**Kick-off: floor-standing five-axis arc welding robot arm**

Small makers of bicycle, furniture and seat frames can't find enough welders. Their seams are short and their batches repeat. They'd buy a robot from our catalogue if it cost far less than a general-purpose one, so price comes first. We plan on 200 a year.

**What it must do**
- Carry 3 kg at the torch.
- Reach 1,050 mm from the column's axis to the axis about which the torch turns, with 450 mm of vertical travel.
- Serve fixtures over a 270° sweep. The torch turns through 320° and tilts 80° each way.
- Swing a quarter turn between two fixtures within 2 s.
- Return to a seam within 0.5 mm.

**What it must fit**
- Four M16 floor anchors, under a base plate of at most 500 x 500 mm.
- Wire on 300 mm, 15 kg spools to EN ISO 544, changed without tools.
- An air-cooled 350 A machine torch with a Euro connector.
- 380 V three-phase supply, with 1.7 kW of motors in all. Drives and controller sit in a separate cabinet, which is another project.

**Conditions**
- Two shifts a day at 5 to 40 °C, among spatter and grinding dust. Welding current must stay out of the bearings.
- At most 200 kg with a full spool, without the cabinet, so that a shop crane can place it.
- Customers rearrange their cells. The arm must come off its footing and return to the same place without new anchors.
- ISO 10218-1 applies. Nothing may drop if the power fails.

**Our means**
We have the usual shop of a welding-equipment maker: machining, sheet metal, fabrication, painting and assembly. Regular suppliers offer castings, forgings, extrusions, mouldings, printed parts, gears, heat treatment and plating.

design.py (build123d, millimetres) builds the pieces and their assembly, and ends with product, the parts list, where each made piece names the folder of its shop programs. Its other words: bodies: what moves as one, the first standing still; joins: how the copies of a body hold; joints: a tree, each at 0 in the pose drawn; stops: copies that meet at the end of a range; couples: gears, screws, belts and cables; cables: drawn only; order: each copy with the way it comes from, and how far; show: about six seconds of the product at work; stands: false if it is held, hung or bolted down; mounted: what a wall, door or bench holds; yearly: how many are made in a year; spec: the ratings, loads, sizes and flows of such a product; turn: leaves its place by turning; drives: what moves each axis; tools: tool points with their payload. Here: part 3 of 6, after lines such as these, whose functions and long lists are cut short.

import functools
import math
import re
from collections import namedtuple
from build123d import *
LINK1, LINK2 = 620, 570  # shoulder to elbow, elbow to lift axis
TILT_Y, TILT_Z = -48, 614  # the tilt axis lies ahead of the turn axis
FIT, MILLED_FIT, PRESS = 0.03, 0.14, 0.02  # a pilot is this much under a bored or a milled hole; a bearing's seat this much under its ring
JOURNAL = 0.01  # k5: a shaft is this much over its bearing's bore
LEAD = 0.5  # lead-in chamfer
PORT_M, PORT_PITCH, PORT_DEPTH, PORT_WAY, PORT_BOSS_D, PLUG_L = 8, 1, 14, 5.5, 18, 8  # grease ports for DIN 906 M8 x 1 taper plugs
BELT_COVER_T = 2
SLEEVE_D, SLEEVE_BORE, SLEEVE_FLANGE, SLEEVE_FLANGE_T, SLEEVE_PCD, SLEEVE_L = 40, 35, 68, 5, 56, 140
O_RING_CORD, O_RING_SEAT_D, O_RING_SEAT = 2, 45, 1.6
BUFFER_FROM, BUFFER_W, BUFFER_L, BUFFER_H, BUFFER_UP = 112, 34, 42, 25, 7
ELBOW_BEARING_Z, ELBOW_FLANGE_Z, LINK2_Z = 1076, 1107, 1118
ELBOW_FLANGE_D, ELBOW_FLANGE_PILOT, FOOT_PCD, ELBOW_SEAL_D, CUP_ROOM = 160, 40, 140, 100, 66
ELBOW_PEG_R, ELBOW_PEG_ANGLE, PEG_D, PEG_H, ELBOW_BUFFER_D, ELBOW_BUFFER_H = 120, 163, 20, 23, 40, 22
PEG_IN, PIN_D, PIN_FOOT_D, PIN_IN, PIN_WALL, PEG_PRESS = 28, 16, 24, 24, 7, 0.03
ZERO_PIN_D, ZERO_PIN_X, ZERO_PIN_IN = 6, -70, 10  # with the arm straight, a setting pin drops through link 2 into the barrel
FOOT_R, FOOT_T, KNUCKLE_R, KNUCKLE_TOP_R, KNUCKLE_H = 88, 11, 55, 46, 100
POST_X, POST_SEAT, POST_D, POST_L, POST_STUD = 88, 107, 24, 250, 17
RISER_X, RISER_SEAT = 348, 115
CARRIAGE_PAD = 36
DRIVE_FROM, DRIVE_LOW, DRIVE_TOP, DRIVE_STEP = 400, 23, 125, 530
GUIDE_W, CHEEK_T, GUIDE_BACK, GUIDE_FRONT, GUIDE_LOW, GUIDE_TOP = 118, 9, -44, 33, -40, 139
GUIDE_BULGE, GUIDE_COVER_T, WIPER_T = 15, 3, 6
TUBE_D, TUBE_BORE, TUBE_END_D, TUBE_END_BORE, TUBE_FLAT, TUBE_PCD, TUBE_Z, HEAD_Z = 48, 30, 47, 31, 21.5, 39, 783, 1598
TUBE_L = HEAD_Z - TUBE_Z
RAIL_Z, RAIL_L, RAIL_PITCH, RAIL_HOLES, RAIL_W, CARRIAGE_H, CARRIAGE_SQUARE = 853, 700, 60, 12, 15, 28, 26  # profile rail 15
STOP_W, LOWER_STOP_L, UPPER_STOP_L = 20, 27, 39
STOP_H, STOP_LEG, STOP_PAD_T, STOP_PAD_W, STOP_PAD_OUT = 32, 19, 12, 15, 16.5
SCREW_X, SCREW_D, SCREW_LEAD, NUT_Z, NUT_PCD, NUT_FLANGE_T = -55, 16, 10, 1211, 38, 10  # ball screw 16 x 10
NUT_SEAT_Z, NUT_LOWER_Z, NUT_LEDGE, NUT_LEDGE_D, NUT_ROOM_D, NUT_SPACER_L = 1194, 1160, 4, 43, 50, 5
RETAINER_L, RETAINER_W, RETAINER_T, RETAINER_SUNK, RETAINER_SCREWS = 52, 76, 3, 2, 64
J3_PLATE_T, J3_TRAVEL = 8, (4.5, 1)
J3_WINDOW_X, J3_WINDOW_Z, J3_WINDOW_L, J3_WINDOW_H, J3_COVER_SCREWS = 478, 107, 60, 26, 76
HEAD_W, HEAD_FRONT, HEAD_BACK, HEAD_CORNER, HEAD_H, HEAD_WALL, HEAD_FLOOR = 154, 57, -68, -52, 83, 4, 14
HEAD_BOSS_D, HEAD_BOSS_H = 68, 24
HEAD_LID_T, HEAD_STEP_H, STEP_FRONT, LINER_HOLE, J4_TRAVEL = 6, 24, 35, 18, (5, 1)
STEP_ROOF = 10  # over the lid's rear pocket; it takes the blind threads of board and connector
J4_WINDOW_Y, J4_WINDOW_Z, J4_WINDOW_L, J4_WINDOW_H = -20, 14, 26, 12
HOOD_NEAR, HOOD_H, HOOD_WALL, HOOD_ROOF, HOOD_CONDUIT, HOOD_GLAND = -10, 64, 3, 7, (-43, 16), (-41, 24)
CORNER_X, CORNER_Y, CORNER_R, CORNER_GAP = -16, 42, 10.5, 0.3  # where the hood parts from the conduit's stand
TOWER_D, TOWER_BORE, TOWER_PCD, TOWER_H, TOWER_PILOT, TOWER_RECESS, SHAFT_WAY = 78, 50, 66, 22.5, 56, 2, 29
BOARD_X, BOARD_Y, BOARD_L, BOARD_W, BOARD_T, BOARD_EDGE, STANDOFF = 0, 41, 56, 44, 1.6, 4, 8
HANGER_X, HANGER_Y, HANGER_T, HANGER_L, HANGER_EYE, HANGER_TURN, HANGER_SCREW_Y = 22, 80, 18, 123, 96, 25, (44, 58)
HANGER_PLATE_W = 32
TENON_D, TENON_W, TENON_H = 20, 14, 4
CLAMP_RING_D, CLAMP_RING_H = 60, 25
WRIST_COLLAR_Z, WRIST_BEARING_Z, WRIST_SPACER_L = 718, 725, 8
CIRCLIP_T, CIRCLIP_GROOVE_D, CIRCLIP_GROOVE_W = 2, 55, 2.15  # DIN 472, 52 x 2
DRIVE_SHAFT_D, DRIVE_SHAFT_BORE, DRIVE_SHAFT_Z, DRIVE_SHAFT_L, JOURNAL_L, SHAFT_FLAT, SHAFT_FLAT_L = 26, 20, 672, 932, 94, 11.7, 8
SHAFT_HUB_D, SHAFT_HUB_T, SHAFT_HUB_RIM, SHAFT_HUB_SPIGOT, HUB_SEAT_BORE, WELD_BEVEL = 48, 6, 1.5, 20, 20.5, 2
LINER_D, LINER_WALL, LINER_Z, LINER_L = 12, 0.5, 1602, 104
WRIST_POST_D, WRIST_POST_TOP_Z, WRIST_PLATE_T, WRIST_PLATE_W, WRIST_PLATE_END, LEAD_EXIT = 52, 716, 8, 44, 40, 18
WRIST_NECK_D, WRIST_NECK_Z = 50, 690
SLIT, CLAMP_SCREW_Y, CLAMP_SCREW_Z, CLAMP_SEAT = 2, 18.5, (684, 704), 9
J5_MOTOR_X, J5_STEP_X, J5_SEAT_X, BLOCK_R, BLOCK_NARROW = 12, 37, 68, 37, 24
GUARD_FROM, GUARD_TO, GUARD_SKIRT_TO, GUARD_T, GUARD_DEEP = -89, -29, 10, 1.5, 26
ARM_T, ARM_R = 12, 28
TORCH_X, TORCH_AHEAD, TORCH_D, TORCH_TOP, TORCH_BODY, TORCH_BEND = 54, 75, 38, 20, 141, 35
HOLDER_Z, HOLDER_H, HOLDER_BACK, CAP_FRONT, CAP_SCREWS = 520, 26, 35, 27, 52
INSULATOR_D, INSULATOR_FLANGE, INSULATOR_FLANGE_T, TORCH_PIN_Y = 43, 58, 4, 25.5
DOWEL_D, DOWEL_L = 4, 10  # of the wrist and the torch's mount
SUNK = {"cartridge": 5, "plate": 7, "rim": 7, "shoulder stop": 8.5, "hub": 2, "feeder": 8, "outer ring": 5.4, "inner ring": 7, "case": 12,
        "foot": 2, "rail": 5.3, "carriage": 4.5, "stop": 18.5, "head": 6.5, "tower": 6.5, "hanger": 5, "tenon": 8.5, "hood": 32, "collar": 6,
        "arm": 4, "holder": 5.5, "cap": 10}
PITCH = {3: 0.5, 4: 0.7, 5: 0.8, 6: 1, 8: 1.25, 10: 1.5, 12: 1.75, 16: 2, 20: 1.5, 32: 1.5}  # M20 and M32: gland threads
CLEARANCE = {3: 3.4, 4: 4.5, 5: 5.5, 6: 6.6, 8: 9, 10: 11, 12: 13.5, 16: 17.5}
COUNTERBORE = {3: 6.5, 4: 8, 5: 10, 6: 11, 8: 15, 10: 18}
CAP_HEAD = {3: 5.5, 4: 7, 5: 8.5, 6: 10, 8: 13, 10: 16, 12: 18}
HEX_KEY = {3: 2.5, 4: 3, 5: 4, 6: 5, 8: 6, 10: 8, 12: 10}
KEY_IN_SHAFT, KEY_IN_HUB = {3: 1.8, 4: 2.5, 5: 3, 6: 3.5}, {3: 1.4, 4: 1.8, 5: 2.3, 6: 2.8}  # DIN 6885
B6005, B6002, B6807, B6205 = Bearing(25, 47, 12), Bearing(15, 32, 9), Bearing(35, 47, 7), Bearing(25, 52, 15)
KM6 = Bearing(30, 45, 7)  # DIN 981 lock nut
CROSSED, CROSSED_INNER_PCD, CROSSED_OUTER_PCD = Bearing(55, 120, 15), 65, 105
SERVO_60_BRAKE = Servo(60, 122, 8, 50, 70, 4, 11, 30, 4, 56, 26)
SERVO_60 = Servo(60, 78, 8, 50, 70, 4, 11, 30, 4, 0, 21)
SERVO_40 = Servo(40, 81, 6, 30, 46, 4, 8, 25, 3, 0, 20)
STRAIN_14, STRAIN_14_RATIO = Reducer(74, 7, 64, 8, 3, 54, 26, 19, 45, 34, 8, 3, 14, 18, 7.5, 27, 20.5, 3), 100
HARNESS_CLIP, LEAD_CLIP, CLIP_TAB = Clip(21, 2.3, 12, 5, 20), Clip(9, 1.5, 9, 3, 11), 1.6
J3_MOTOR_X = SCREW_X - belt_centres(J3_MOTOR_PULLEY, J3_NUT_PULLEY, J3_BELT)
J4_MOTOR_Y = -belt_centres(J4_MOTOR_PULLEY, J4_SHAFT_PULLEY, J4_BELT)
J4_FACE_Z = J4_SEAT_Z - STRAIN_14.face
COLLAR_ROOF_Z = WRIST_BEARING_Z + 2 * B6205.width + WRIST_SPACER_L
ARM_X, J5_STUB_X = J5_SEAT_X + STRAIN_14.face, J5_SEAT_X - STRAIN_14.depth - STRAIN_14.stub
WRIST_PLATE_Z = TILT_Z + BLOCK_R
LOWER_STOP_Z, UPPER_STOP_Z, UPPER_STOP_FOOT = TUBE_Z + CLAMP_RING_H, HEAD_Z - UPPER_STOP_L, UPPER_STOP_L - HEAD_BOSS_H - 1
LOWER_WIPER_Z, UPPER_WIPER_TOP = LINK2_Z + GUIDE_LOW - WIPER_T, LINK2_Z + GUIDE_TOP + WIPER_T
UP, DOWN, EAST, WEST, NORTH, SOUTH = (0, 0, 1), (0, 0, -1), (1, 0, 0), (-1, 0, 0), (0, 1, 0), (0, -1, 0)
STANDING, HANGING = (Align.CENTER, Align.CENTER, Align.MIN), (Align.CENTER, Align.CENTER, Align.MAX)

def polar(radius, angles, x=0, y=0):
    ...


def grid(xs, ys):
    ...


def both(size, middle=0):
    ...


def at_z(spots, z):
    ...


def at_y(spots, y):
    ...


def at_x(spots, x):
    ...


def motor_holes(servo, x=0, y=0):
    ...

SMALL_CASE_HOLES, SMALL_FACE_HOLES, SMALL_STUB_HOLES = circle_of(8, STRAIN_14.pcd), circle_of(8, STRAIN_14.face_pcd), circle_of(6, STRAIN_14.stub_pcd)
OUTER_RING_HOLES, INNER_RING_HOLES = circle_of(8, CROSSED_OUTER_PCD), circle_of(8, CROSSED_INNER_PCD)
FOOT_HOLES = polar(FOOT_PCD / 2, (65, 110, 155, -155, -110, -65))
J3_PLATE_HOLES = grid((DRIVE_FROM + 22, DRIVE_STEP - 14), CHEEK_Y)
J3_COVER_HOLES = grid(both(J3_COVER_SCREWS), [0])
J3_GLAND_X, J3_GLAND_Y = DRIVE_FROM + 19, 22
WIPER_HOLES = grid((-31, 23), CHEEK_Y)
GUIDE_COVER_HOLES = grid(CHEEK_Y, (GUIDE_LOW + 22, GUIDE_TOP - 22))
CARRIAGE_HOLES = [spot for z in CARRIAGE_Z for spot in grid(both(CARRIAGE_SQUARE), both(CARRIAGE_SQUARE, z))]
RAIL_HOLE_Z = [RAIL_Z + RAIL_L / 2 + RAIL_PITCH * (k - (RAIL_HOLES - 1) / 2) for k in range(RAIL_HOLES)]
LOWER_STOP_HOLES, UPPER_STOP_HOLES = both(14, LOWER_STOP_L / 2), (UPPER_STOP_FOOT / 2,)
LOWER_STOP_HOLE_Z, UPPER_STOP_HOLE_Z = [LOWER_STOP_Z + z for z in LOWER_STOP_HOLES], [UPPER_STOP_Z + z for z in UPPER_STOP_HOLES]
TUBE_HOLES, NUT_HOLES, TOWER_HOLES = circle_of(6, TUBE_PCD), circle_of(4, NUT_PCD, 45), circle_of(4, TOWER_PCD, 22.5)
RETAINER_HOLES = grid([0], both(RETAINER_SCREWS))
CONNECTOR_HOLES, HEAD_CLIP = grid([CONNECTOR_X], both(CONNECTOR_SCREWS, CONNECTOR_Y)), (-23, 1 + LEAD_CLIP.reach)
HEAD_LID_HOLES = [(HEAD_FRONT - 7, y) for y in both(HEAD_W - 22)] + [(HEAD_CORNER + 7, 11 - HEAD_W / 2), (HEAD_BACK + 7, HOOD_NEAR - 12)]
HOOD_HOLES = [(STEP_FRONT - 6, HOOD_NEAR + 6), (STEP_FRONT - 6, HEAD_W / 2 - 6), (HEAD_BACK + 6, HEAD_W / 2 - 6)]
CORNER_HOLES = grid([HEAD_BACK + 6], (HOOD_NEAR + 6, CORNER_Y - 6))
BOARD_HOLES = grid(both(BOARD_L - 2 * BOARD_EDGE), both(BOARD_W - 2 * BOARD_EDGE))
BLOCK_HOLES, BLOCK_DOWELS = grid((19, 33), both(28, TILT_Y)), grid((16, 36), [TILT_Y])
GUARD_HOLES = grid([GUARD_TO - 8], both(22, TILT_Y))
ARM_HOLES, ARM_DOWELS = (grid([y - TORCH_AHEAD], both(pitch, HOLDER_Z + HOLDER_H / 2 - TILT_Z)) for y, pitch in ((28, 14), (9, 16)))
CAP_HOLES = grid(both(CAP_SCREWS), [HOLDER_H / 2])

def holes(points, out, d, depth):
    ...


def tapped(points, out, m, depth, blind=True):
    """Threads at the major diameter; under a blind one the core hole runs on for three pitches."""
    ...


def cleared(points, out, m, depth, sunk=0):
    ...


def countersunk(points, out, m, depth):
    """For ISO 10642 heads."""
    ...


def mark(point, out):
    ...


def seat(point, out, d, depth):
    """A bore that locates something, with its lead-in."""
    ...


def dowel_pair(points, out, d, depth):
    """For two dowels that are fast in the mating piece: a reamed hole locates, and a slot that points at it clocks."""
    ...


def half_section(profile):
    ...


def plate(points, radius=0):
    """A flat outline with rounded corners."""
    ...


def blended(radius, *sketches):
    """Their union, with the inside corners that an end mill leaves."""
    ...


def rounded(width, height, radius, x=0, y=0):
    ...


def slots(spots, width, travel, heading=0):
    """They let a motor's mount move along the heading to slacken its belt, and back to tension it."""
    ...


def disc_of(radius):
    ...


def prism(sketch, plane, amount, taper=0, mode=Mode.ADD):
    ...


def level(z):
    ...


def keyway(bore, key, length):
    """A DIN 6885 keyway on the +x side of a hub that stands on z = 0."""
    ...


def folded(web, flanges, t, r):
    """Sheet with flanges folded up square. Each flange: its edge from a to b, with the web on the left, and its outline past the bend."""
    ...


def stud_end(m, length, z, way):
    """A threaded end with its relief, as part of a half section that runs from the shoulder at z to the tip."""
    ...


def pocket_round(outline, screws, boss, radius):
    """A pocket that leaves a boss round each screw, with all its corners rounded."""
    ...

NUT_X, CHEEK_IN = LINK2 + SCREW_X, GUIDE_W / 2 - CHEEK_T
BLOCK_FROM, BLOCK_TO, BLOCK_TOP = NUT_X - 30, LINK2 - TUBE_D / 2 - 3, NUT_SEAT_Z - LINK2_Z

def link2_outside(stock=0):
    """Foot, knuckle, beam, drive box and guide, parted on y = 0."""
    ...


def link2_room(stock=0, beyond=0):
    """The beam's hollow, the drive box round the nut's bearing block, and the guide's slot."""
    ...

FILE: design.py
def make_link_2():
    with BuildPart() as link:
        add(link2_outside())
        add(link2_room(), mode=Mode.SUBTRACT)
        seat((0, 0, 0), DOWN, ELBOW_FLANGE_PILOT, FOOT_T + 2)
        cleared(at_z(FOOT_HOLES, FOOT_T + 2), UP, 6, FOOT_T + 2, sunk=2 + SUNK["foot"])
        seat((ELBOW_PEG_R, 0, 0), DOWN, PIN_FOOT_D, PIN_IN)
        holes([(ZERO_PIN_X, 0, 0)], DOWN, ZERO_PIN_D, FOOT_T + 2)
        tapped([(0, 0, KNUCKLE_H), (RISER_X, 0, RISER_SEAT)], UP, 32, 22, blind=False)
        tapped([(POST_X, 0, POST_SEAT)], UP, 12, 20, blind=False)
        prism(rounded(RETAINER_L + 1, RETAINER_W + 1, 11, NUT_X), level(BLOCK_TOP), RETAINER_SUNK, mode=Mode.SUBTRACT)
        tapped([(NUT_X + x, y, BLOCK_TOP) for x, y in RETAINER_HOLES], UP, 4, 10)
        seat((NUT_X, 0, BLOCK_TOP), UP, B6807.od, NUT_SEAT_Z - NUT_LOWER_Z)  # one seat for both bearings
        holes([(NUT_X, 0, BLOCK_TOP)], UP, NUT_LEDGE_D, BLOCK_TOP - DRIVE_LOW)
        holes([(NUT_X, 0, GUIDE_LOW)], DOWN, NUT_ROOM_D, NUT_LOWER_Z - NUT_LEDGE - LINK2_Z - GUIDE_LOW)  # room for the lock nut's socket
        tapped(at_z(J3_PLATE_HOLES, DRIVE_TOP), UP, 4, 10)
        prism(rounded(J3_WINDOW_L, J3_WINDOW_H, 8.5, J3_WINDOW_X, J3_WINDOW_Z), Plane.XZ.offset(-GUIDE_W / 2), CHEEK_T, mode=Mode.SUBTRACT)
        tapped([(J3_WINDOW_X + x, GUIDE_W / 2, J3_WINDOW_Z) for x, _ in J3_COVER_HOLES], NORTH, 4, CHEEK_T, blind=False)
        tapped([(LINK2 + x, y, GUIDE_TOP) for x, y in WIPER_HOLES], UP, 4, 8)
        tapped([(LINK2 + x, y, GUIDE_LOW) for x, y in WIPER_HOLES], DOWN, 4, 8)
        tapped(at_x(GUIDE_COVER_HOLES, LINK2 + GUIDE_FRONT), EAST, 4, 8)
        for side in (-1, 1):
            cleared([(LINK2 + x, side * GUIDE_W / 2, z - LINK2_Z) for x, z in CARRIAGE_HOLES], (0, side, 0), 4, CHEEK_T, sunk=SUNK["carriage"])
    return link.part


def make_lift_belt_cover():
    """Behind it, the slack belt is led onto the motor's pulley, and its tension is read."""
    with BuildPart() as cover:
        prism(rounded(J3_COVER_SCREWS + 12, J3_WINDOW_H + 6, 4), Plane.XY, BELT_COVER_T)
        cleared(at_z(J3_COVER_HOLES, BELT_COVER_T), UP, 4, BELT_COVER_T)
    return cover.part


def make_carriage_shim():
    """Picked from 0.2 to 0.8 when the lift is fitted, so that the cheeks don't strain the rails."""
    with BuildPart() as shim:
        with BuildSketch():
            RectangleRounded(CARRIAGE_PAD, CARRIAGE_PAD + 4, 2)
            with GridLocations(CARRIAGE_SQUARE, CARRIAGE_SQUARE, 2, 2):
                Circle(CLEARANCE[4] / 2, mode=Mode.SUBTRACT)
        extrude(amount=CHEEK_IN - TUBE_FLAT - CARRIAGE_H)
    return shim.part


def guide_nose(inset=0):
    """The front of the guide seen from above: flat at the cheeks, bulging between them."""
    front, half = GUIDE_FRONT + GUIDE_COVER_T - inset, GUIDE_W / 2
    with BuildSketch() as flat:
        with BuildLine():
            Polyline((front, -40 + inset), (front, -half), (GUIDE_FRONT - 20, -half), (GUIDE_FRONT - 20, half), (front, half), (front, 40 - inset))
            ThreePointArc((front, 40 - inset), (GUIDE_FRONT + GUIDE_BULGE - inset, 0), (front, -40 + inset))
        make_face()
        fillet([v for v in flat.vertices() if abs(v.Y) < 45], 12 + inset)
    return flat.sketch


def make_guide_cover():
    with BuildPart() as cover:
        prism(guide_nose(), level(GUIDE_LOW), GUIDE_TOP - GUIDE_LOW)
        prism(guide_nose(GUIDE_COVER_T), level(GUIDE_LOW), GUIDE_TOP - GUIDE_LOW, mode=Mode.SUBTRACT)
        countersunk(at_x(GUIDE_COVER_HOLES, GUIDE_FRONT + GUIDE_COVER_T), EAST, 4, GUIDE_COVER_T)
    return cover.part


def make_wiper():
    """Steel: it keeps spatter out of the guide, and the pads of the lift's stops land on it."""
    with BuildPart() as wiper:
        with BuildSketch():
            add(guide_nose())
            add(plate([(DRIVE_STEP - LINK2, -GUIDE_W / 2), (GUIDE_FRONT, -GUIDE_W / 2), (GUIDE_FRONT, GUIDE_W / 2),
                       (DRIVE_STEP - LINK2, GUIDE_W / 2)]))
            Circle(TUBE_D / 2 + 0.5, mode=Mode.SUBTRACT)
            Rectangle(RAIL_W + 1, 2 * (TUBE_FLAT + RAIL_W) + 1, mode=Mode.SUBTRACT)
        extrude(amount=WIPER_T)
        cleared(at_z(WIPER_HOLES, WIPER_T), UP, 4, WIPER_T)
    return wiper.part


def make_lift_motor_plate():
    """Built about the motor's axis. It comes down close to the guide, so that the pulley's flange enters the slack belt, and is drawn back."""
    here, front = lambda spots: [(x - LINK2 - J3_MOTOR_X, y) for x, y in spots], DRIVE_STEP - J3_TRAVEL[0] - 0.5
    with BuildPart() as cover:
        with BuildSketch():
            add(plate(here([(DRIVE_FROM + 2, -GUIDE_W / 2), (front, -GUIDE_W / 2), (front, GUIDE_W / 2), (DRIVE_FROM + 2, GUIDE_W / 2)]), 6))
            add(slots(here(J3_PLATE_HOLES), CLEARANCE[4], J3_TRAVEL), mode=Mode.SUBTRACT)
            # open, so that it comes off past the ball screw
            add(slots(here([(NUT_X, 0)]), SCREW_D + 2, (J3_TRAVEL[0], 2 * SCREW_D)), mode=Mode.SUBTRACT)
        extrude(amount=J3_PLATE_T)
        seat((0, 0, J3_PLATE_T), UP, SERVO_60_BRAKE.pilot, J3_PLATE_T)
        tapped(at_z(motor_holes(SERVO_60_BRAKE), J3_PLATE_T), UP, 4, J3_PLATE_T, blind=False)
        tapped(at_z(here([(J3_GLAND_X, J3_GLAND_Y)]), J3_PLATE_T), UP, 20, J3_PLATE_T, blind=False)
    return cover.part


NUT_THREAD, NUT_RELIEF, NUT_BODY_L = 8, 2.5, 47
NUT_SLEEVE_Z = NUT_LOWER_Z - NUT_SPACER_L - KM6.width - 2
NUT_SHOULDER, NUT_SLEEVE_L = NUT_SEAT_Z - NUT_SLEEVE_Z, NUT_Z - NUT_SLEEVE_Z
NUT_JOURNAL, NUT_FLOOR, NUT_COLLAR = NUT_THREAD + NUT_RELIEF, NUT_SLEEVE_L - NUT_BODY_L - 1, NUT_SHOULDER + RETAINER_T + 1
NUT_SLEEVE = [(10, 0), (KM6.bore / 2, 0, 1), (KM6.bore / 2, NUT_THREAD), (13.9, NUT_THREAD), (13.9, NUT_JOURNAL),
              ((B6807.bore + JOURNAL) / 2, NUT_JOURNAL, LEAD), ((B6807.bore + JOURNAL) / 2, NUT_SHOULDER), (19.5, NUT_SHOULDER), (19.5, NUT_COLLAR),
              (24, NUT_COLLAR, LEAD), (24, NUT_SLEEVE_L, LEAD), (14, NUT_SLEEVE_L, LEAD), (14, NUT_FLOOR), (10, NUT_FLOOR)]


def make_nut_sleeve():
    """It carries the ball nut in two bearings; the lock nut on its M30 x 1.5 end is set with a socket until their play is just gone."""
    with BuildPart() as sleeve:
        revolve(half_section(NUT_SLEEVE), Axis.Z)
        tapped(at_z(NUT_HOLES, NUT_SLEEVE_L), UP, 5, 8)
    return sleeve.part


def make_bearing_retainer():
    """It clamps the nut's two outer rings and their spacer in the seat."""
    with BuildPart() as retainer:
        with BuildSketch():
            RectangleRounded(RETAINER_L, RETAINER_W, 11)
            Circle(NUT_LEDGE_D / 2, mode=Mode.SUBTRACT)
        extrude(amount=RETAINER_T)
        cleared(at_z(RETAINER_HOLES, RETAINER_T), UP, 4, RETAINER_T)
    return retainer.part


TUBE = [(TUBE_END_BORE / 2, 0, LEAD), ((TUBE_END_D - FIT) / 2, 0, LEAD), ((TUBE_END_D - FIT) / 2, CLAMP_RING_H), (TUBE_D / 2, CLAMP_RING_H),
        (TUBE_D / 2, TUBE_L - HEAD_BOSS_H - 1),
        ((TUBE_END_D - FIT) / 2, TUBE_L - HEAD_BOSS_H - 1), ((TUBE_END_D - FIT) / 2, TUBE_L, LEAD), (TUBE_BORE / 2, TUBE_L, LEAD), (TUBE_BORE / 2, 6),
        (TUBE_END_BORE / 2, 6)]


def make_lift_tube():
    with BuildPart() as tube:
        revolve(half_section(TUBE), Axis.Z)
        with Locations(*[(0, side * (TUBE_FLAT + 5), 0) for side in (-1, 1)]):  # the rails' seats
            Box(TUBE_D, 10, TUBE_L, align=STANDING, mode=Mode.SUBTRACT)
        tapped([(0, TUBE_FLAT, z - TUBE_Z) for z in RAIL_HOLE_Z], NORTH, 4, 8, blind=False)
        tapped([(0, -TUBE_FLAT, z - TUBE_Z) for z in RAIL_HOLE_Z + UPPER_STOP_HOLE_Z + LOWER_STOP_HOLE_Z], SOUTH, 4, 8, blind=False)
        tapped(at_z(TUBE_HOLES, 0), DOWN, 4, 13)
        tapped(at_z(TUBE_HOLES, TUBE_L), UP, 4, 14)
        mark((TUBE_D / 2, 0, UPPER_WIPER_TOP - TUBE_Z), EAST)  # the upper wiper halves it at the lift's zero
    return tube.part


def lift_stop(length, screws):
    with BuildPart() as stop:
        prism(rounded(STOP_W, length, 1, 0, length / 2), Plane.XY, STOP_H)
        cleared([(0, y, STOP_H) for y in screws], UP, 4, STOP_H, sunk=SUNK["stop"])
    return stop.part


def make_lower_stop():
    """It stands on the screw bracket."""
    return lift_stop(LOWER_STOP_L, LOWER_STOP_HOLES)


def make_upper_stop():
    """Its leg reaches past the boss to the head's floor, so that a falling lift loads it in compression, not its screw."""
    with BuildPart() as stop:
        add(lift_stop(UPPER_STOP_L, UPPER_STOP_HOLES))
        with Locations((0, UPPER_STOP_FOOT, 0)):
            Box(STOP_W, UPPER_STOP_L, STOP_H - STOP_LEG, align=(Align.CENTER, Align.MIN, Align.MIN), mode=Mode.SUBTRACT)
    return stop.part


def make_screw_bracket():
    """A ring on the tube's lower end that steadies the ball screw."""
    with BuildPart() as bracket:
        with BuildSketch() as flat:
            Circle(CLAMP_RING_D / 2)
            with Locations((SCREW_X / 2, 0)):
                SlotCenterToCenter(-SCREW_X, 22)
            fillet([v for v in flat.vertices() if -35 < v.X < -20], 7)
        extrude(amount=CLAMP_RING_H)
        seat((0, 0, CLAMP_RING_H), UP, TUBE_END_D, CLAMP_RING_H)
        holes([(SCREW_X, 0, CLAMP_RING_H)], UP, 10.1, CLAMP_RING_H)
        tapped([(0, CLAMP_RING_D / 2, CLAMP_RING_H / 2)], NORTH, 5, 8, blind=False)
    return bracket.part


# Two rods, each for a swivel eye that leads the torch cable
POST = [*stud_end(12, POST_STUD, 0, -1)[::-1], (POST_D / 2, 0, LEAD), (POST_D / 2, POST_L, 1.5), (0, POST_L)]
HANGER = [(0, -TENON_H), (TENON_D / 2, -TENON_H, LEAD), (TENON_D / 2, 0), (POST_D / 2, 0, LEAD), (POST_D / 2, HANGER_L, 1.5), (0, HANGER_L)]


def make_cable_post():
    with BuildPart() as post:
        revolve(half_section(POST), Axis.Z)
        tapped([(0, 0, POST_L)], UP, 10, 18)
    return post.part


def make_cable_hanger():
    """The flats of its tenon are parallel to the eye's seat, and keep the eye pointing away from the guide."""
    with BuildPart() as post:
        revolve(half_section(HANGER), Axis.Z)
        with Locations(*[(0, y, 0) for y in both(TENON_W - MILLED_FIT + TENON_D)]):
            Box(POST_D, TENON_D, TENON_H, align=HANGING, mode=Mode.SUBTRACT)
        tapped([(0, 0, -TENON_H)], DOWN, 8, 22)
        with Locations((0, POST_D / 2, HANGER_EYE)):
            Box(POST_D, 6, 28, mode=Mode.SUBTRACT)
        tapped([(0, POST_D / 2, HANGER_EYE)], NORTH, 10, POST_D, blind=False)
    return post.part


def make_hanger_plate():
    start, end = HANGER_SCREW_Y[0] - 7, HANGER_Y + HANGER_PLATE_W / 2
    with BuildPart() as arm:
        prism(rounded(HANGER_PLATE_W, end - start, 4, 0, (start + end) / 2), Plane.XY, HANGER_T)
        cleared([(0, y, 0) for y in HANGER_SCREW_Y], DOWN, 5, HANGER_T, sunk=SUNK["hanger"])
        prism(Pos(0, HANGER_Y) * Rot(0, 0, HANGER_TURN) * rounded(TENON_D + 1, TENON_W, 3), Plane.XY, TENON_H + 0.5, mode=Mode.SUBTRACT)
        cleared([(0, HANGER_Y, HANGER_T)], UP, 8, HANGER_T, sunk=SUNK["tenon"])
    return arm.part


# ---- Head


def head_outline(inset=0, radius=2):
    half = HEAD_W / 2 - inset
    return plate([(HEAD_CORNER + inset, -half), (HEAD_FRONT - inset, -half), (HEAD_FRONT - inset, half), (HEAD_BACK + inset, half),
                  (HEAD_BACK + inset, -36 + inset / 4)], radius)


def hood_outline(inset=0, radius=2):
    return plate([(HEAD_BACK + inset, HOOD_NEAR + inset), (STEP_FRONT - inset, HOOD_NEAR + inset), (STEP_FRONT - inset, HEAD_W / 2 - inset),
                  (HEAD_BACK + inset, HEAD_W / 2 - inset)], radius)


def make_head_box():
    with BuildPart() as box:
        prism(head_outline(), Plane.XY, HEAD_H)
        with Locations((0, 0, 0)):
            Cylinder(HEAD_BOSS_D / 2, HEAD_BOSS_H, align=HANGING)
        prism(pocket_round(head_outline(HEAD_WALL, 0), HEAD_LID_HOLES, 6, 8.5), level(HEAD_FLOOR), HEAD_H, mode=Mode.SUBTRACT)
        seat((0, 0, -HEAD_BOSS_H), DOWN, TUBE_END_D, HEAD_BOSS_H)
        seat((0, 0, HEAD_FLOOR), UP, TOWER_PILOT, TOWER_RECESS)
        holes([(0, 0, HEAD_FLOOR)], UP, SHAFT_WAY, HEAD_FLOOR)
        cleared(at_z(TUBE_HOLES, HEAD_FLOOR), UP, 4, HEAD_FLOOR, sunk=SUNK["head"])
        holes([(SCREW_X, 0, HEAD_FLOOR)], UP, 12.1, HEAD_FLOOR)
        tapped([(HEAD_BACK, 0, HEAD_FLOOR / 2)], WEST, 5, SCREW_X - HEAD_BACK - 3, blind=False)
        tapped(at_z(TOWER_HOLES, HEAD_FLOOR), UP, 4, 10.5)
        tapped(at_z(HEAD_LID_HOLES, HEAD_H), UP, 4, 10)
        tapped([(HANGER_X, y, 0) for y in HANGER_SCREW_Y], DOWN, 5, HEAD_FLOOR, blind=False)
    return box.part


TOWER_STEP = TOWER_H - STRAIN_14.face + STRAIN_14.flange + 1
TOWER = [(TOWER_BORE / 2, LEAD - TOWER_RECESS), ((TOWER_PILOT - FIT) / 2, LEAD - TOWER_RECESS, LEAD), ((TOWER_PILOT - FIT) / 2, 0),
         (TOWER_D / 2, 0, LEAD), (TOWER_D / 2, TOWER_H, LEAD), (STRAIN_14.body / 2, TOWER_H, LEAD), (STRAIN_14.body / 2, TOWER_STEP),
         (TOWER_BORE / 2, TOWER_STEP)]


def make_bearing_tower():
    """The turn reducer stands on it, output down: its bearing carries the drive shaft and the wrist."""
    with BuildPart() as tower:
        revolve(half_section(TOWER), Axis.Z)
        cleared(at_z(TOWER_HOLES, TOWER_H), UP, 4, TOWER_H, sunk=SUNK["tower"])
        tapped(at_z(SMALL_CASE_HOLES, TOWER_H), UP, 3, 8)
    return tower.part

def make_head_lid():
    """Its step carries the turn motor and the hood; it slides on its slots, clear of the liner, to slacken and tension the belt.
    Through the window in the step a hook leads the belt onto the motor's pulley, and its tension is read."""
    top, near = HEAD_LID_T + HEAD_STEP_H, J4_MOTOR_Y - SERVO_60.frame / 2 - 1
    with BuildPart() as lid:
        prism(head_outline(), Plane.XY, HEAD_LID_T)
        step = plate([(-31, near), (STEP_FRONT, near), (STEP_FRONT, HEAD_W / 2), (-31, HEAD_W / 2)], 2)
        prism(blended(6.5, step, hood_outline()), Plane.XY, top)
        prism(plate([(-21, near + 9), (21, near + 9), (21, 20), (-21, 20)], 19), Plane.XY, top - 6, mode=Mode.SUBTRACT)
        prism(plate([(HEAD_BACK + 12, 28), (STEP_FRONT - 12, 28), (STEP_FRONT - 12, HEAD_W / 2 - 12), (HEAD_BACK + 12, HEAD_W / 2 - 12)], 8.5),
              Plane.XY, top - STEP_ROOF, mode=Mode.SUBTRACT)
        seat((0, J4_MOTOR_Y, top), UP, SERVO_60.pilot, 6)
        tapped(at_z(motor_holes(SERVO_60, 0, J4_MOTOR_Y), top), UP, 4, 9)
        prism(slots([(0, 0)], LINER_HOLE, (J4_TRAVEL[0] - 2, 0), 90), level(top - 6), 6, mode=Mode.SUBTRACT)
        prism(slots(HEAD_LID_HOLES, CLEARANCE[4], J4_TRAVEL, 90), Plane.XY, HEAD_LID_T, mode=Mode.SUBTRACT)
        with BuildSketch(Plane.YZ):
            with Locations((J4_WINDOW_Y, J4_WINDOW_Z)):
                SlotOverall(J4_WINDOW_L, J4_WINDOW_H)
        extrude(amount=STEP_FRONT, mode=Mode.SUBTRACT)
        holes([(SCREW_X, 0, top)], UP, 7, top)  # lets a key through to the ball screw's end screw
        tapped(at_z(HOOD_HOLES + CORNER_HOLES, top), UP, 4, 10)
        tapped([(BOARD_X + x, BOARD_Y + y, top) for x, y in BOARD_HOLES], UP, 3, 6)
        tapped(at_z([*CONNECTOR_HOLES, HEAD_CLIP], top), UP, 3, 6)
    return lid.part


def hood_shell(screws, gap, keep):
    """The box over the head's plugs; keep says which side of the seam round the conduit's corner stays."""
    far = 2 * HEAD_BACK
    with BuildPart() as shell:
        prism(hood_outline(), Plane.XY, HOOD_H)
        prism(pocket_round(hood_outline(HOOD_WALL, 0), screws, 5.5, 6.5), Plane.XY, HOOD_H - HOOD_ROOF, mode=Mode.SUBTRACT)
        corner = plate([(far, far), (CORNER_X + gap, far), (CORNER_X + gap, CORNER_Y + gap), (far, CORNER_Y + gap)], CORNER_R + gap)
        prism(corner, Plane.XY, HOOD_H, mode=keep)
        cleared(at_z(screws, HOOD_H), UP, 4, HOOD_H, sunk=SUNK["hood"])
    return shell.part


def make_head_hood():
    """No lead passes through it: it lifts straight off, and leaves the plugs open from above and from two sides."""
    return hood_shell(HOOD_HOLES, CORNER_GAP, Mode.SUBTRACT)


def make_conduit_stand():
    """The hood's fixed corner: it stays on the lid with the conduit's fitting and the turn motor's leads."""
    with BuildPart() as stand:
        add(hood_shell(CORNER_HOLES, 0, Mode.INTERSECT))
        tapped([(*HOOD_CONDUIT, HOOD_H)], UP, 32, HOOD_ROOF, blind=False)
        holes([(HOOD_GLAND[0], HOOD_NEAR, HOOD_GLAND[1])], SOUTH, 17, HOOD_WALL)
    return stand.part


def make_junction_board():
    with BuildPart() as board:
        Box(BOARD_L, BOARD_W, BOARD_T, align=STANDING)
        holes(at_z(BOARD_HOLES, BOARD_T), UP, 3.2, BOARD_T)
    return board.part


# ---- Wrist

COLLAR_H, COLLAR_ROOF, COLLAR_FOOT_R = TUBE_Z - WRIST_COLLAR_Z, COLLAR_ROOF_Z - WRIST_COLLAR_Z, 40
CIRCLIP_Z = WRIST_BEARING_Z - CIRCLIP_T
GROOVE_LOW = CIRCLIP_Z - WRIST_COLLAR_Z
WRIST_COLLAR = [((B6205.od - PRESS) / 2, 0, LEAD), (COLLAR_FOOT_R, 0, LEAD), (COLLAR_FOOT_R, 29, 2), (36, 29), (36, 54, 2), (TUBE_D / 2, 54),
                (TUBE_D / 2, COLLAR_H), ((TUBE_END_BORE - FIT) / 2, COLLAR_H), ((TUBE_END_BORE - FIT) / 2, COLLAR_H + 5, LEAD),
                (DRIVE_SHAFT_D / 2 + 1, COLLAR_H + 5, LEAD), (DRIVE_SHAFT_D / 2 + 1, COLLAR_ROOF + 1), (24, COLLAR_ROOF + 1), (24, COLLAR_ROOF),
                ((B6205.od - PRESS) / 2, COLLAR_ROOF)]


def make_wrist_collar():
    """Its two bearings, held up by a circlip, take the wrist's tipping moment; the shaft can slide in them as the tube warms."""
    with BuildPart() as collar:
        revolve(half_section(WRIST_COLLAR), Axis.Z)
        holes([(0, 0, GROOVE_LOW)], DOWN, CIRCLIP_GROOVE_D, CIRCLIP_GROOVE_W)
        cleared(at_z(TUBE_HOLES, COLLAR_ROOF), DOWN, 4, COLLAR_H - COLLAR_ROOF, sunk=SUNK["collar"])
        mark((0, COLLAR_FOOT_R, 4), NORTH)
    return collar.part


HUB_FLANGE_R, HUB_FLANGE_T, HUB_PILOT = 14, 4, (STRAIN_14.bore - FIT) / 2
HUB_STEM, LINER_SEAT = J4_FACE_Z - DRIVE_SHAFT_Z - DRIVE_SHAFT_L, J4_FACE_Z - LINER_Z
SHAFT_HUB = [(LINER_D / 2 + 0.05, 0), (STRAIN_14.face_d / 2, 0), (STRAIN_14.face_d / 2, SHAFT_HUB_RIM, 0.3), (SHAFT_HUB_D / 2, SHAFT_HUB_RIM),
             (SHAFT_HUB_D / 2, -SHAFT_HUB_T, LEAD), (DRIVE_SHAFT_D / 2, -SHAFT_HUB_T), (DRIVE_SHAFT_D / 2, -HUB_STEM, WELD_BEVEL),
             ((HUB_SEAT_BORE - FIT) / 2, -HUB_STEM), ((HUB_SEAT_BORE - FIT) / 2, -HUB_STEM - SHAFT_HUB_SPIGOT, LEAD),
             (LINER_D / 2 - LINER_WALL, -HUB_STEM - SHAFT_HUB_SPIGOT, 1.5), (LINER_D / 2 - LINER_WALL, -LINER_SEAT),
             (LINER_D / 2 + 0.05, -LINER_SEAT)]
MOTOR_HUB = [(SERVO_40.shaft / 2, -5, 0.3), (HUB_PILOT, -5, 0.3), (HUB_PILOT, 0), (HUB_FLANGE_R, 0), (HUB_FLANGE_R, HUB_FLANGE_T),
             (7.2, HUB_FLANGE_T), (7.2, 14, 0.3), (SERVO_40.shaft / 2, 14, 0.3)]


def make_shaft_hub():
    """Welded into the drive shaft, then faced and recessed true to the shaft's journal; it is screwed to the turn reducer's output."""
    with BuildPart() as hub:
        revolve(half_section(SHAFT_HUB), Axis.Z)
        cleared(at_z(SMALL_FACE_HOLES, 0), UP, 3, SHAFT_HUB_T)
    return hub.part


def make_motor_hub():
    with BuildPart() as hub:
        revolve(half_section(MOTOR_HUB), Axis.Z)
        cleared(at_z(SMALL_STUB_HOLES, HUB_FLANGE_T), UP, 3, HUB_FLANGE_T)
        with Locations((0, 0, -5)):
            keyway(SERVO_40.shaft, SERVO_40.key, 19)
    return hub.part


DRIVE_SHAFT = [(DRIVE_SHAFT_BORE / 2, 0, LEAD), ((B6205.bore - JOURNAL) / 2, 0, 1), ((B6205.bore - JOURNAL) / 2, JOURNAL_L),
               (DRIVE_SHAFT_D / 2, JOURNAL_L), (DRIVE_SHAFT_D / 2, DRIVE_SHAFT_L, WELD_BEVEL), (HUB_SEAT_BORE / 2, DRIVE_SHAFT_L, 0.3),
               (HUB_SEAT_BORE / 2, DRIVE_SHAFT_L - SHAFT_HUB_SPIGOT - 1), (DRIVE_SHAFT_BORE / 2, DRIVE_SHAFT_L - SHAFT_HUB_SPIGOT - 1)]
SHAFT_FLAT_Z = sum(CLAMP_SCREW_Z) / 2


def make_drive_shaft():
    """It turns with the wrist, at 33 rpm at most, and the tilt motor's leads hang in it. The wrist's set screw sits in a flat."""
    with BuildPart() as shaft:
        revolve(half_section(DRIVE_SHAFT), Axis.Z)
        with Locations((-SHAFT_FLAT - 1, 0, SHAFT_FLAT_Z - DRIVE_SHAFT_Z)):
            Box(2, DRIVE_SHAFT_D, SHAFT_FLAT_L, mode=Mode.SUBTRACT)
    return shaft.part


def make_cable_liner():
    """Bonded into the shaft's hub; it keeps the tilt motor's leads off the reducer's spinning input."""
    with BuildPart() as liner:
        with BuildSketch():
            Circle(LINER_D / 2)
            Circle(LINER_D / 2 - LINER_WALL, mode=Mode.SUBTRACT)
        extrude(amount=LINER_L)
    return liner.part


WRIST_POST_H = WRIST_POST_TOP_Z - WRIST_PLATE_Z


def make_wrist_bracket():
    """Two screws draw its slit post shut on the drive shaft; at the turn's zero the slit stands under the collar's dimple."""
    r, start, clamp = WRIST_POST_D / 2, GUARD_TO - 16, [(CLAMP_SCREW_Y, z - WRIST_PLATE_Z) for z in CLAMP_SCREW_Z]
    with BuildPart() as bracket:
        with BuildSketch() as flat:
            add(rounded(WRIST_PLATE_END - start, WRIST_PLATE_W, 1, (WRIST_PLATE_END + start) / 2, TILT_Y))
            Rectangle(WRIST_POST_D, -TILT_Y, align=(Align.CENTER, Align.MAX))
            fillet([v for v in flat.vertices() if abs(v.X) < r + 1 and v.Y < 0], 6.5)
        extrude(amount=WRIST_PLATE_T)
        Cylinder(r, WRIST_NECK_Z - WRIST_PLATE_Z, align=STANDING)
        Cylinder(WRIST_NECK_D / 2, WRIST_POST_H, align=STANDING)
        seat((0, 0, WRIST_POST_H), UP, B6205.bore, WRIST_POST_TOP_Z - DRIVE_SHAFT_Z)
        seat((0, 0, 0), DOWN, LEAD_EXIT, WRIST_POST_H)
        with BuildSketch(Plane.YZ.offset(-r)):  # seats for the heads, open to the side
            with Locations(*[(y + r / 2, z) for y, z in clamp]):
                SlotCenterToCenter(r, COUNTERBORE[5])
        extrude(amount=r - CLAMP_SEAT, mode=Mode.SUBTRACT)
        cleared(at_x(clamp, -r), WEST, 5, r)
        tapped(at_x(clamp, r), EAST, 5, r, blind=False)
        Box(SLIT, r, WRIST_POST_H, align=(Align.CENTER, Align.MIN, Align.MIN), mode=Mode.SUBTRACT)
        tapped([(-r, 0, SHAFT_FLAT_Z - WRIST_PLATE_Z)], WEST, 5, r, blind=False)
        cleared(at_z(BLOCK_HOLES, WRIST_PLATE_T), UP, 4, WRIST_PLATE_T)
        dowel_pair(at_z(BLOCK_DOWELS, 0), DOWN, DOWEL_D, DOWEL_L / 2 + 1)
        tapped(at_z(GUARD_HOLES, WRIST_PLATE_T), UP, 3, WRIST_PLATE_T, blind=False)
    return bracket.part


def make_wrist_block():
    """Built about the tilt axis, which is its x axis."""
    narrow = plate([(-BLOCK_NARROW, -BLOCK_NARROW), (BLOCK_NARROW, -BLOCK_NARROW), (BLOCK_NARROW, BLOCK_R), (-BLOCK_NARROW, BLOCK_R)], 3)
    with BuildPart() as block:
        prism(narrow, Plane.YZ.offset(J5_MOTOR_X), J5_STEP_X - J5_MOTOR_X)
        prism(blended(8.5, disc_of(BLOCK_R - 0.2), narrow), Plane.YZ.offset(J5_STEP_X), J5_SEAT_X - J5_STEP_X)
        seat((J5_SEAT_X, 0, 0), EAST, STRAIN_14.body, STRAIN_14.depth + 0.5)
        seat((J5_MOTOR_X, 0, 0), WEST, SERVO_40.pilot, J5_SEAT_X - J5_MOTOR_X)
        tapped(at_x(SMALL_CASE_HOLES, J5_SEAT_X), EAST, 3, 8)
        tapped([(J5_MOTOR_X, -y, z) for y, z in motor_holes(SERVO_40)], WEST, 4, 9)
        tapped([(x, y - TILT_Y, BLOCK_R) for x, y in BLOCK_HOLES], UP, 4, 9)
        holes([(x, y - TILT_Y, BLOCK_R) for x, y in BLOCK_DOWELS], UP, DOWEL_D, DOWEL_L / 2 + 1)
        mark((J5_SEAT_X - 14, 0, BLOCK_R), UP)
    return block.part


def guard_blank():
    """Drawn upside down, about the tilt axis; the front skirt runs on to the wrist block."""
    half, length, deep = 22.5 - GUARD_T + 2, GUARD_TO - GUARD_FROM, GUARD_DEEP - 2 * GUARD_T
    skirt, front = (plate([(start, 0), (length, 0), (length, deep), (start, deep)]) for start in (0, GUARD_TO - GUARD_SKIRT_TO))
    web = plate([(GUARD_FROM, -half), (GUARD_TO, -half), (GUARD_TO, half), (GUARD_FROM, half)])
    return web, [((GUARD_FROM, -half), (GUARD_TO, -half), skirt), ((GUARD_TO, half), (GUARD_FROM, half), front)], GUARD_T, GUARD_T


def make_motor_guard():
    with BuildPart() as guard:
        add(folded(*guard_blank()))
        cleared([(x, y - TILT_Y, 0) for x, y in GUARD_HOLES], DOWN, 3, GUARD_T)
    return guard.part


HOLDER_LOW, HOLDER_HALF = HOLDER_Z - TILT_Z, ARM_X - 2 - TORCH_X


def make_torch_arm():
    """Built about the tilt axis, from the reducer's output face."""
    front, back = SLIT / 2 - TORCH_AHEAD, HOLDER_BACK - TORCH_AHEAD
    with BuildPart() as arm:
        reach = plate([(front, HOLDER_LOW), (back, HOLDER_LOW), *polar(ARM_R - 1, (-35, 145)), (front, HOLDER_LOW + HOLDER_H)])
        prism(blended(12, disc_of(ARM_R), reach), Plane.YZ.offset(-2), ARM_T + 2)
        seat((-2, 0, 0), WEST, STRAIN_14.face_d, 2)
        holes([(ARM_T, 0, 0)], EAST, 21, ARM_T)
        cleared(at_x(SMALL_FACE_HOLES, ARM_T), EAST, 3, ARM_T, sunk=SUNK["arm"])
        cleared(at_x(ARM_HOLES, ARM_T), EAST, 5, ARM_T + 2, sunk=SUNK["holder"])
        dowel_pair(at_x(ARM_DOWELS, -2), WEST, DOWEL_D, DOWEL_L / 2 + 1)
        mark((ARM_T / 2 - 1, 0, ARM_R), UP)
    return arm.part


def make_torch_holder():
    """Built about the torch's axis: the fixed half of the clamp. The insulator's flange rests on it, clocked by a pin."""
    on_arm = lambda spots: [(HOLDER_HALF, y + TORCH_AHEAD, z - HOLDER_LOW) for y, z in spots]
    with BuildPart() as holder:
        prism(plate(grid([HOLDER_HALF], (SLIT / 2, HOLDER_BACK)) + grid([-HOLDER_HALF], (HOLDER_BACK, SLIT / 2)), 1), Plane.XY, HOLDER_H)
        Cylinder(INSULATOR_D / 2, HOLDER_H, align=STANDING, mode=Mode.SUBTRACT)
        tapped(at_y(CAP_HOLES, SLIT / 2), SOUTH, 4, 14)
        tapped(on_arm(ARM_HOLES), EAST, 5, 13)
        holes(on_arm(ARM_DOWELS), EAST, DOWEL_D, DOWEL_L / 2 + 1)
        holes([(0, TORCH_PIN_Y, HOLDER_H)], UP, DOWEL_D, DOWEL_L - INSULATOR_FLANGE_T + 1)
    return holder.part


def make_torch_cap():
    with BuildPart() as cap:
        prism(plate(grid([HOLDER_HALF], (-CAP_FRONT, -SLIT / 2)) + grid([-HOLDER_HALF], (-SLIT / 2, -CAP_FRONT)), 1), Plane.XY, HOLDER_H)
        Cylinder(INSULATOR_D / 2, HOLDER_H, align=STANDING, mode=Mode.SUBTRACT)
        cleared(at_y(CAP_HOLES, -CAP_FRONT), SOUTH, 4, CAP_FRONT, sunk=SUNK["cap"])
    return cap.part


INSULATOR_TOP = HOLDER_H + INSULATOR_FLANGE_T
INSULATOR = [(TORCH_D / 2 + 0.05, -2, 0.3), ((INSULATOR_D - FIT) / 2, -2, LEAD), ((INSULATOR_D - FIT) / 2, HOLDER_H),
             (INSULATOR_FLANGE / 2, HOLDER_H), (INSULATOR_FLANGE / 2, INSULATOR_TOP), (TORCH_D / 2 + 0.05, INSULATOR_TOP, 0.3)]


def make_torch_insulator():
    """Bonded to the torch's body in a setting jig, so that every torch brings its tip back to the same place."""
    with BuildPart() as sleeve:
        revolve(half_section(INSULATOR), Axis.Z)
        holes([(0, TORCH_PIN_Y, INSULATOR_TOP)], UP, DOWEL_D + 0.05, INSULATOR_FLANGE_T)
    return sleeve.part


# ---- Bought parts


@functools.cache
def screw(name):
    """ISO 4762 cap, ISO 7380 button, ISO 10642 countersunk, ISO 4017 hexagon and ISO 4026 set screws."""
    standard, m, length = (int(n) for n in re.findall(r"\d+", name))
    shank, tip = [(0, -length), (m / 2, -length, 0.6 * PITCH[m])], m / 2
    profile, top = {
        4762: lambda: (shank + [(tip, 0), (CAP_HEAD[m] / 2, 0), (CAP_HEAD[m] / 2, m, m / 12), (0, m)], m),
        7380: lambda: (shank + [(tip, 0), (0.95 * m, 0), (0.95 * m, 0.1 * m), (0.75 * m, 0.36 * m), (0.42 * m, 0.55 * m), (0, 0.55 * m)], 0.55 * m),
        10642: lambda: (shank + [(tip, -0.62 * m), (1.12 * m, 0), (0, 0)], 0),
        4017: lambda: (shank + [(tip, 0), (0, 0)], 0),
        4026: lambda: (shank + [(tip, 0), (0, 0)], 0),
    }[standard]()
    with BuildPart() as body:
        revolve(half_section(profile), Axis.Z)
        with BuildSketch(level(top)):
            RegularPolygon({4762: HEX_KEY.get(m, 0), 4017: 1.5 * m, 4026: m / 2}.get(standard, 0.62 * m) / 2, 6, major_radius=False)
        if standard == 4017:
            extrude(amount=0.64 * m)
        else:
            extrude(amount=-(0.5 if standard == 4762 else 0.35) * m, mode=Mode.SUBTRACT)
    return body.part


@functools.cache
def ring(bore, od, width):
    """Washers, shims and, with no bore, dowels."""
    with BuildPart() as body:
        revolve(half_section([(bore / 2, 0), (od / 2, 0), (od / 2, width), (bore / 2, width)] if bore else [(0, 0), (od / 2, 0, 0.6),
                (od / 2, width, 0.6), (0, width)]), Axis.Z)
    return body.part


@functools.cache
def hexagon(bore, across, height):
    """Nuts and standoffs."""
    with BuildPart() as nut:
        with BuildSketch():
            RegularPolygon(across / 2, 6, major_radius=False)
            Circle(bore / 2, mode=Mode.SUBTRACT)
        extrude(amount=height)
    return nut.part


def standoff(m, across, height, stud):
    with BuildPart() as post:
        add(hexagon(m, across, height))
        with Locations((0, 0, 2)):
            Cylinder(m / 2, stud + 2, align=HANGING)
    return post.part


def make_lock_nut():
    with BuildPart() as nut:
        revolve(half_section([(KM6.bore / 2, -KM6.width), (KM6.od / 2, -KM6.width, LEAD), (KM6.od / 2, -2), (19, 0), (KM6.bore / 2, 0)]), Axis.Z)
        with PolarLocations(KM6.od / 2, 4):
            Box(4, 5, 20, mode=Mode.SUBTRACT)
    return nut.part


def clip_axis(c):
    return -c.reach, c.bore / 2 + c.wall


@functools.cache
def p_clip(c):
    """Drawn shut, with its screw on the z axis and its loop along y."""
    with BuildPart() as clip:
        with BuildSketch(Plane.XZ):
            with Locations((c.screw + 1, 0)):
                Rectangle(c.reach + c.screw + 1, CLIP_TAB, align=(Align.MAX, Align.MIN))
            with Locations(clip_axis(c)):
                Circle(c.bore / 2 + c.wall)
                Circle(c.bore / 2, mode=Mode.SUBTRACT)
        extrude(amount=c.width / 2, both=True)
        cleared([(0, 0, CLIP_TAB)], UP, c.screw, CLIP_TAB)
    return clip.part


def make_o_ring():
    return Solid.make_torus((SLEEVE_D + O_RING_CORD) / 2, O_RING_CORD / 2)


def make_stop_pad():
    with BuildPart() as pad:
        Box(STOP_W, STOP_PAD_T, STOP_PAD_W, align=(Align.CENTER, Align.MIN, Align.MIN))
    return pad.part


def make_shoulder_buffer():
    with BuildPart() as block:
        Box(BUFFER_W, BUFFER_L, BUFFER_H, align=STANDING)
    return block.part


def make_grease_plug():
    """DIN 906: its thread tapers 1 in 16, and binds in the port from midway along; that half is drawn at the port's diameter."""
    r, taper = PORT_M / 2, PLUG_L / 64
    with BuildPart() as plug:
        revolve(half_section([(0, -PLUG_L), (r - taper, -PLUG_L, 0.6), (r, -PLUG_L / 2), (r, 0, 0.6), (0, 0)]), Axis.Z)
        with BuildSketch():
            RegularPolygon(PORT_M / 4, 6, major_radius=False)
        extrude(amount=-PLUG_L / 2, mode=Mode.SUBTRACT)
    return plug.part


def make_circlip():
    """DIN 472, sprung into its groove; it thins toward its lugs."""
    r, back, lug, gap, eye = CIRCLIP_GROOVE_D / 2, 4.7, 6.7, 7.6, 2.5
    with BuildPart() as clip:
        with BuildSketch():
            Circle(r + back)
            with Locations((0, -0.2 * back)):
                Circle(r - 0.8 * back, mode=Mode.SUBTRACT)
            with Locations((0, -r)):
                RectangleRounded(gap + 4 * eye, 2 * lug + 2, 2)
            Circle(r, mode=Mode.INTERSECT)
            Rectangle(gap, 2 * r, align=(Align.CENTER, Align.MAX), mode=Mode.SUBTRACT)
            with Locations(*grid(both(gap + 2 * eye), [lug - eye - r + 0.8])):
                Circle(eye / 2, mode=Mode.SUBTRACT)
        extrude(amount=CIRCLIP_T)
    return clip.part


def make_window_plug():
    """Its skirt is drawn free, 0.2 a side over the window."""
    with BuildPart() as plug:
        for grow, depth in ((3, 1.5), (0.4, -5)):
            with BuildSketch():
                SlotOverall(J4_WINDOW_L + grow, J4_WINDOW_H + grow)
            extrude(amount=depth)
        with BuildSketch():
            SlotOverall(J4_WINDOW_L - 4, J4_WINDOW_H - 4)
        extrude(amount=-5, mode=Mode.SUBTRACT)
    return plug.part


@functools.cache
def parallel_key(width, length):
    """DIN 6885 A, lying as in a seat on +x, from its floor."""
    with BuildPart() as key:
        with BuildSketch(Plane.YZ):
            SlotOverall(length, width, rotation=90)
        extrude(amount=width)
    return key.part


@functools.cache
def bearing_ring(b, inner):
    """Ball bearings; the outer ring takes in the balls and seals."""
    split, lip, track, w = b.bore / 2 + 0.16 * (b.od - b.bore), b.od / 2 - 0.16 * (b.od - b.bore), 0.06 * (b.od - b.bore), b.width
    with BuildPart() as body:
        revolve(half_section([(b.bore / 2, 0, 0.3), (split, 0), (split, 0.3 * w), (split - track, w / 2), (split, 0.7 * w), (split, w),
                              (b.bore / 2, w, 0.3)] if inner else
                             [(split + 0.05, 0.3), (lip, 0.3), (lip, 0), (b.od / 2, 0, 0.3), (b.od / 2, w, 0.3), (lip, w), (lip, w - 0.3),
                              (split + 0.05, w - 0.3),
                              (split + 0.05, 0.7 * w), (split + 0.05 - track, w / 2), (split + 0.05, 0.3 * w)]), Axis.Z)
    return body.part


def crossed_ring(inner):
    """The rollers are drawn as a ridge on the inner ring."""
    track, h, mid, w = 42.5, 4.2, CROSSED.width / 2, CROSSED.width
    with BuildPart() as body:
        if inner:
            revolve(half_section([(CROSSED.bore / 2, 0, 0.7), (track - 0.25, 0), (track - 0.25, mid - h), (track, mid - h), (track + h, mid),
                                  (track, mid + h), (track - 0.25, mid + h), (track - 0.25, w), (CROSSED.bore / 2, w, 0.7)]), Axis.Z)
            tapped(at_z(INNER_RING_HOLES, w), UP, 5, w, blind=False)
        else:
            revolve(half_section([(track + 0.25, 0), (CROSSED.od / 2, 0, 0.7), (CROSSED.od / 2, w, 0.7), (track + 0.25, w), (track + 0.25, mid + h),
                                  (track + 0.25 + h, mid), (track + 0.25, mid - h)]), Axis.Z)
            cleared(at_z(OUTER_RING_HOLES, w), UP, 5, w, sunk=SUNK["outer ring"])
    return body.part


def lip_seal(shaft, od, width):
    """Drawn free: the case is 0.3 over its bore, and the sprung lip 1 under its shaft."""
    r, out = (shaft - 1) / 2, (od + 0.3) / 2
    with BuildPart() as seal:
        revolve(half_section([(out, width, 0.6), (out, 0, 0.6), (out - 2.5, 0), (out - 2.5, 0.75 * width), (r + 3, 0.75 * width),
                              (r + 3.4, 0.1 * width), (r + 2, 0.05 * width), (r, 0.28 * width), (r + 1.8, 0.72 * width), (r + 2, width)]), Axis.Z)
    return seal.part


def servo_plugs(s):
    """Heights of the power and encoder plugs, on the +x side."""
    return -s.length + 0.22 * s.frame, -s.length - s.cap_l / 2


@functools.cache
def servo_case(s):
    """Flange on z = 0, with stator, brake and encoder behind it."""
    notch, half = s.pcd / math.sqrt(8) - CAP_HEAD[s.screw] / 2 - 0.8, s.frame / 2
    with BuildSketch() as flat:
        Rectangle(s.frame, s.frame)
        with Locations(*grid(both(2 * notch + s.frame), both(2 * notch + s.frame))):
            RectangleRounded(s.frame, s.frame, CAP_HEAD[s.screw] / 2, mode=Mode.SUBTRACT)
        chamfer([v for v in flat.vertices() if max(abs(v.X), abs(v.Y)) > half - 0.01], s.frame / 30)
    with BuildPart() as case:
        with BuildSketch():
            RectangleRounded(s.frame, s.frame, s.frame / 14)
        extrude(amount=-s.flange)
        prism(flat.sketch, level(-s.length), s.length - s.flange)
        with BuildSketch(level(-s.length - s.cap_l)):
            Circle(s.cap_d / 2) if s.cap_d else add(flat.sketch)
        extrude(amount=s.cap_l)
        if s.cap_d:
            fillet(case.faces().sort_by(Axis.Z)[0].edges(), s.cap_d / 9)
        for z in (-2 * s.flange, -0.85 * s.length, -s.length):  # joints of the end shields
            with BuildSketch(level(z)):
                Rectangle(s.frame + 2, s.frame + 2)
                Rectangle(s.frame - 1, s.frame - 1, mode=Mode.SUBTRACT)
            extrude(amount=0.8, mode=Mode.SUBTRACT)
        Cylinder((s.pilot - FIT) / 2, 3, align=STANDING)
        for z, foot in zip(servo_plugs(s), (half, (s.cap_d or s.frame) / 2)):
            with Locations((foot, 0, z)):
                Box(s.frame / 3.5, s.frame / 3, min(s.frame / 4, s.cap_l - 6))
        cleared(at_z(motor_holes(s), 0), UP, s.screw, s.flange)
        holes([(0, 0, 3)], UP, s.shaft + 0.2, s.length + 3)
        holes([(0, 0, -0.15 * s.length)], UP, s.frame / 2 + 1, 0.62 * s.length)
    return case.part


def servo_key_z(s):
    return s.reach - 2 - 0.3 * s.reach


@functools.cache
def servo_rotor(s):
    with BuildPart() as rotor:
        r, core = s.shaft / 2 - 0.005, s.frame / 4
        revolve(half_section([(0, s.reach), (r, s.reach, LEAD), (r, -0.15 * s.length - 0.2), (core, -0.15 * s.length - 0.2),
                              (core, -0.77 * s.length + 0.2), (r, -0.77 * s.length + 0.2), (r, 1 - s.length), (0, 1 - s.length)]), Axis.Z)
        with Locations((s.shaft / 2 - KEY_IN_SHAFT[s.key], 0, servo_key_z(s))):
            add(parallel_key(s.key, 0.6 * s.reach))
    return rotor.part


def cam_of(u, play):
    """The input's cam and its bearing, drawn round."""
    return [(r + play, z) for r, z in ((u.shaft / 2, -0.7 * u.depth - play), (0.3 * u.body, -0.7 * u.depth - play),
                                       (0.3 * u.body, -0.4 * u.depth + play), (u.shaft / 2, -0.4 * u.depth + play))]
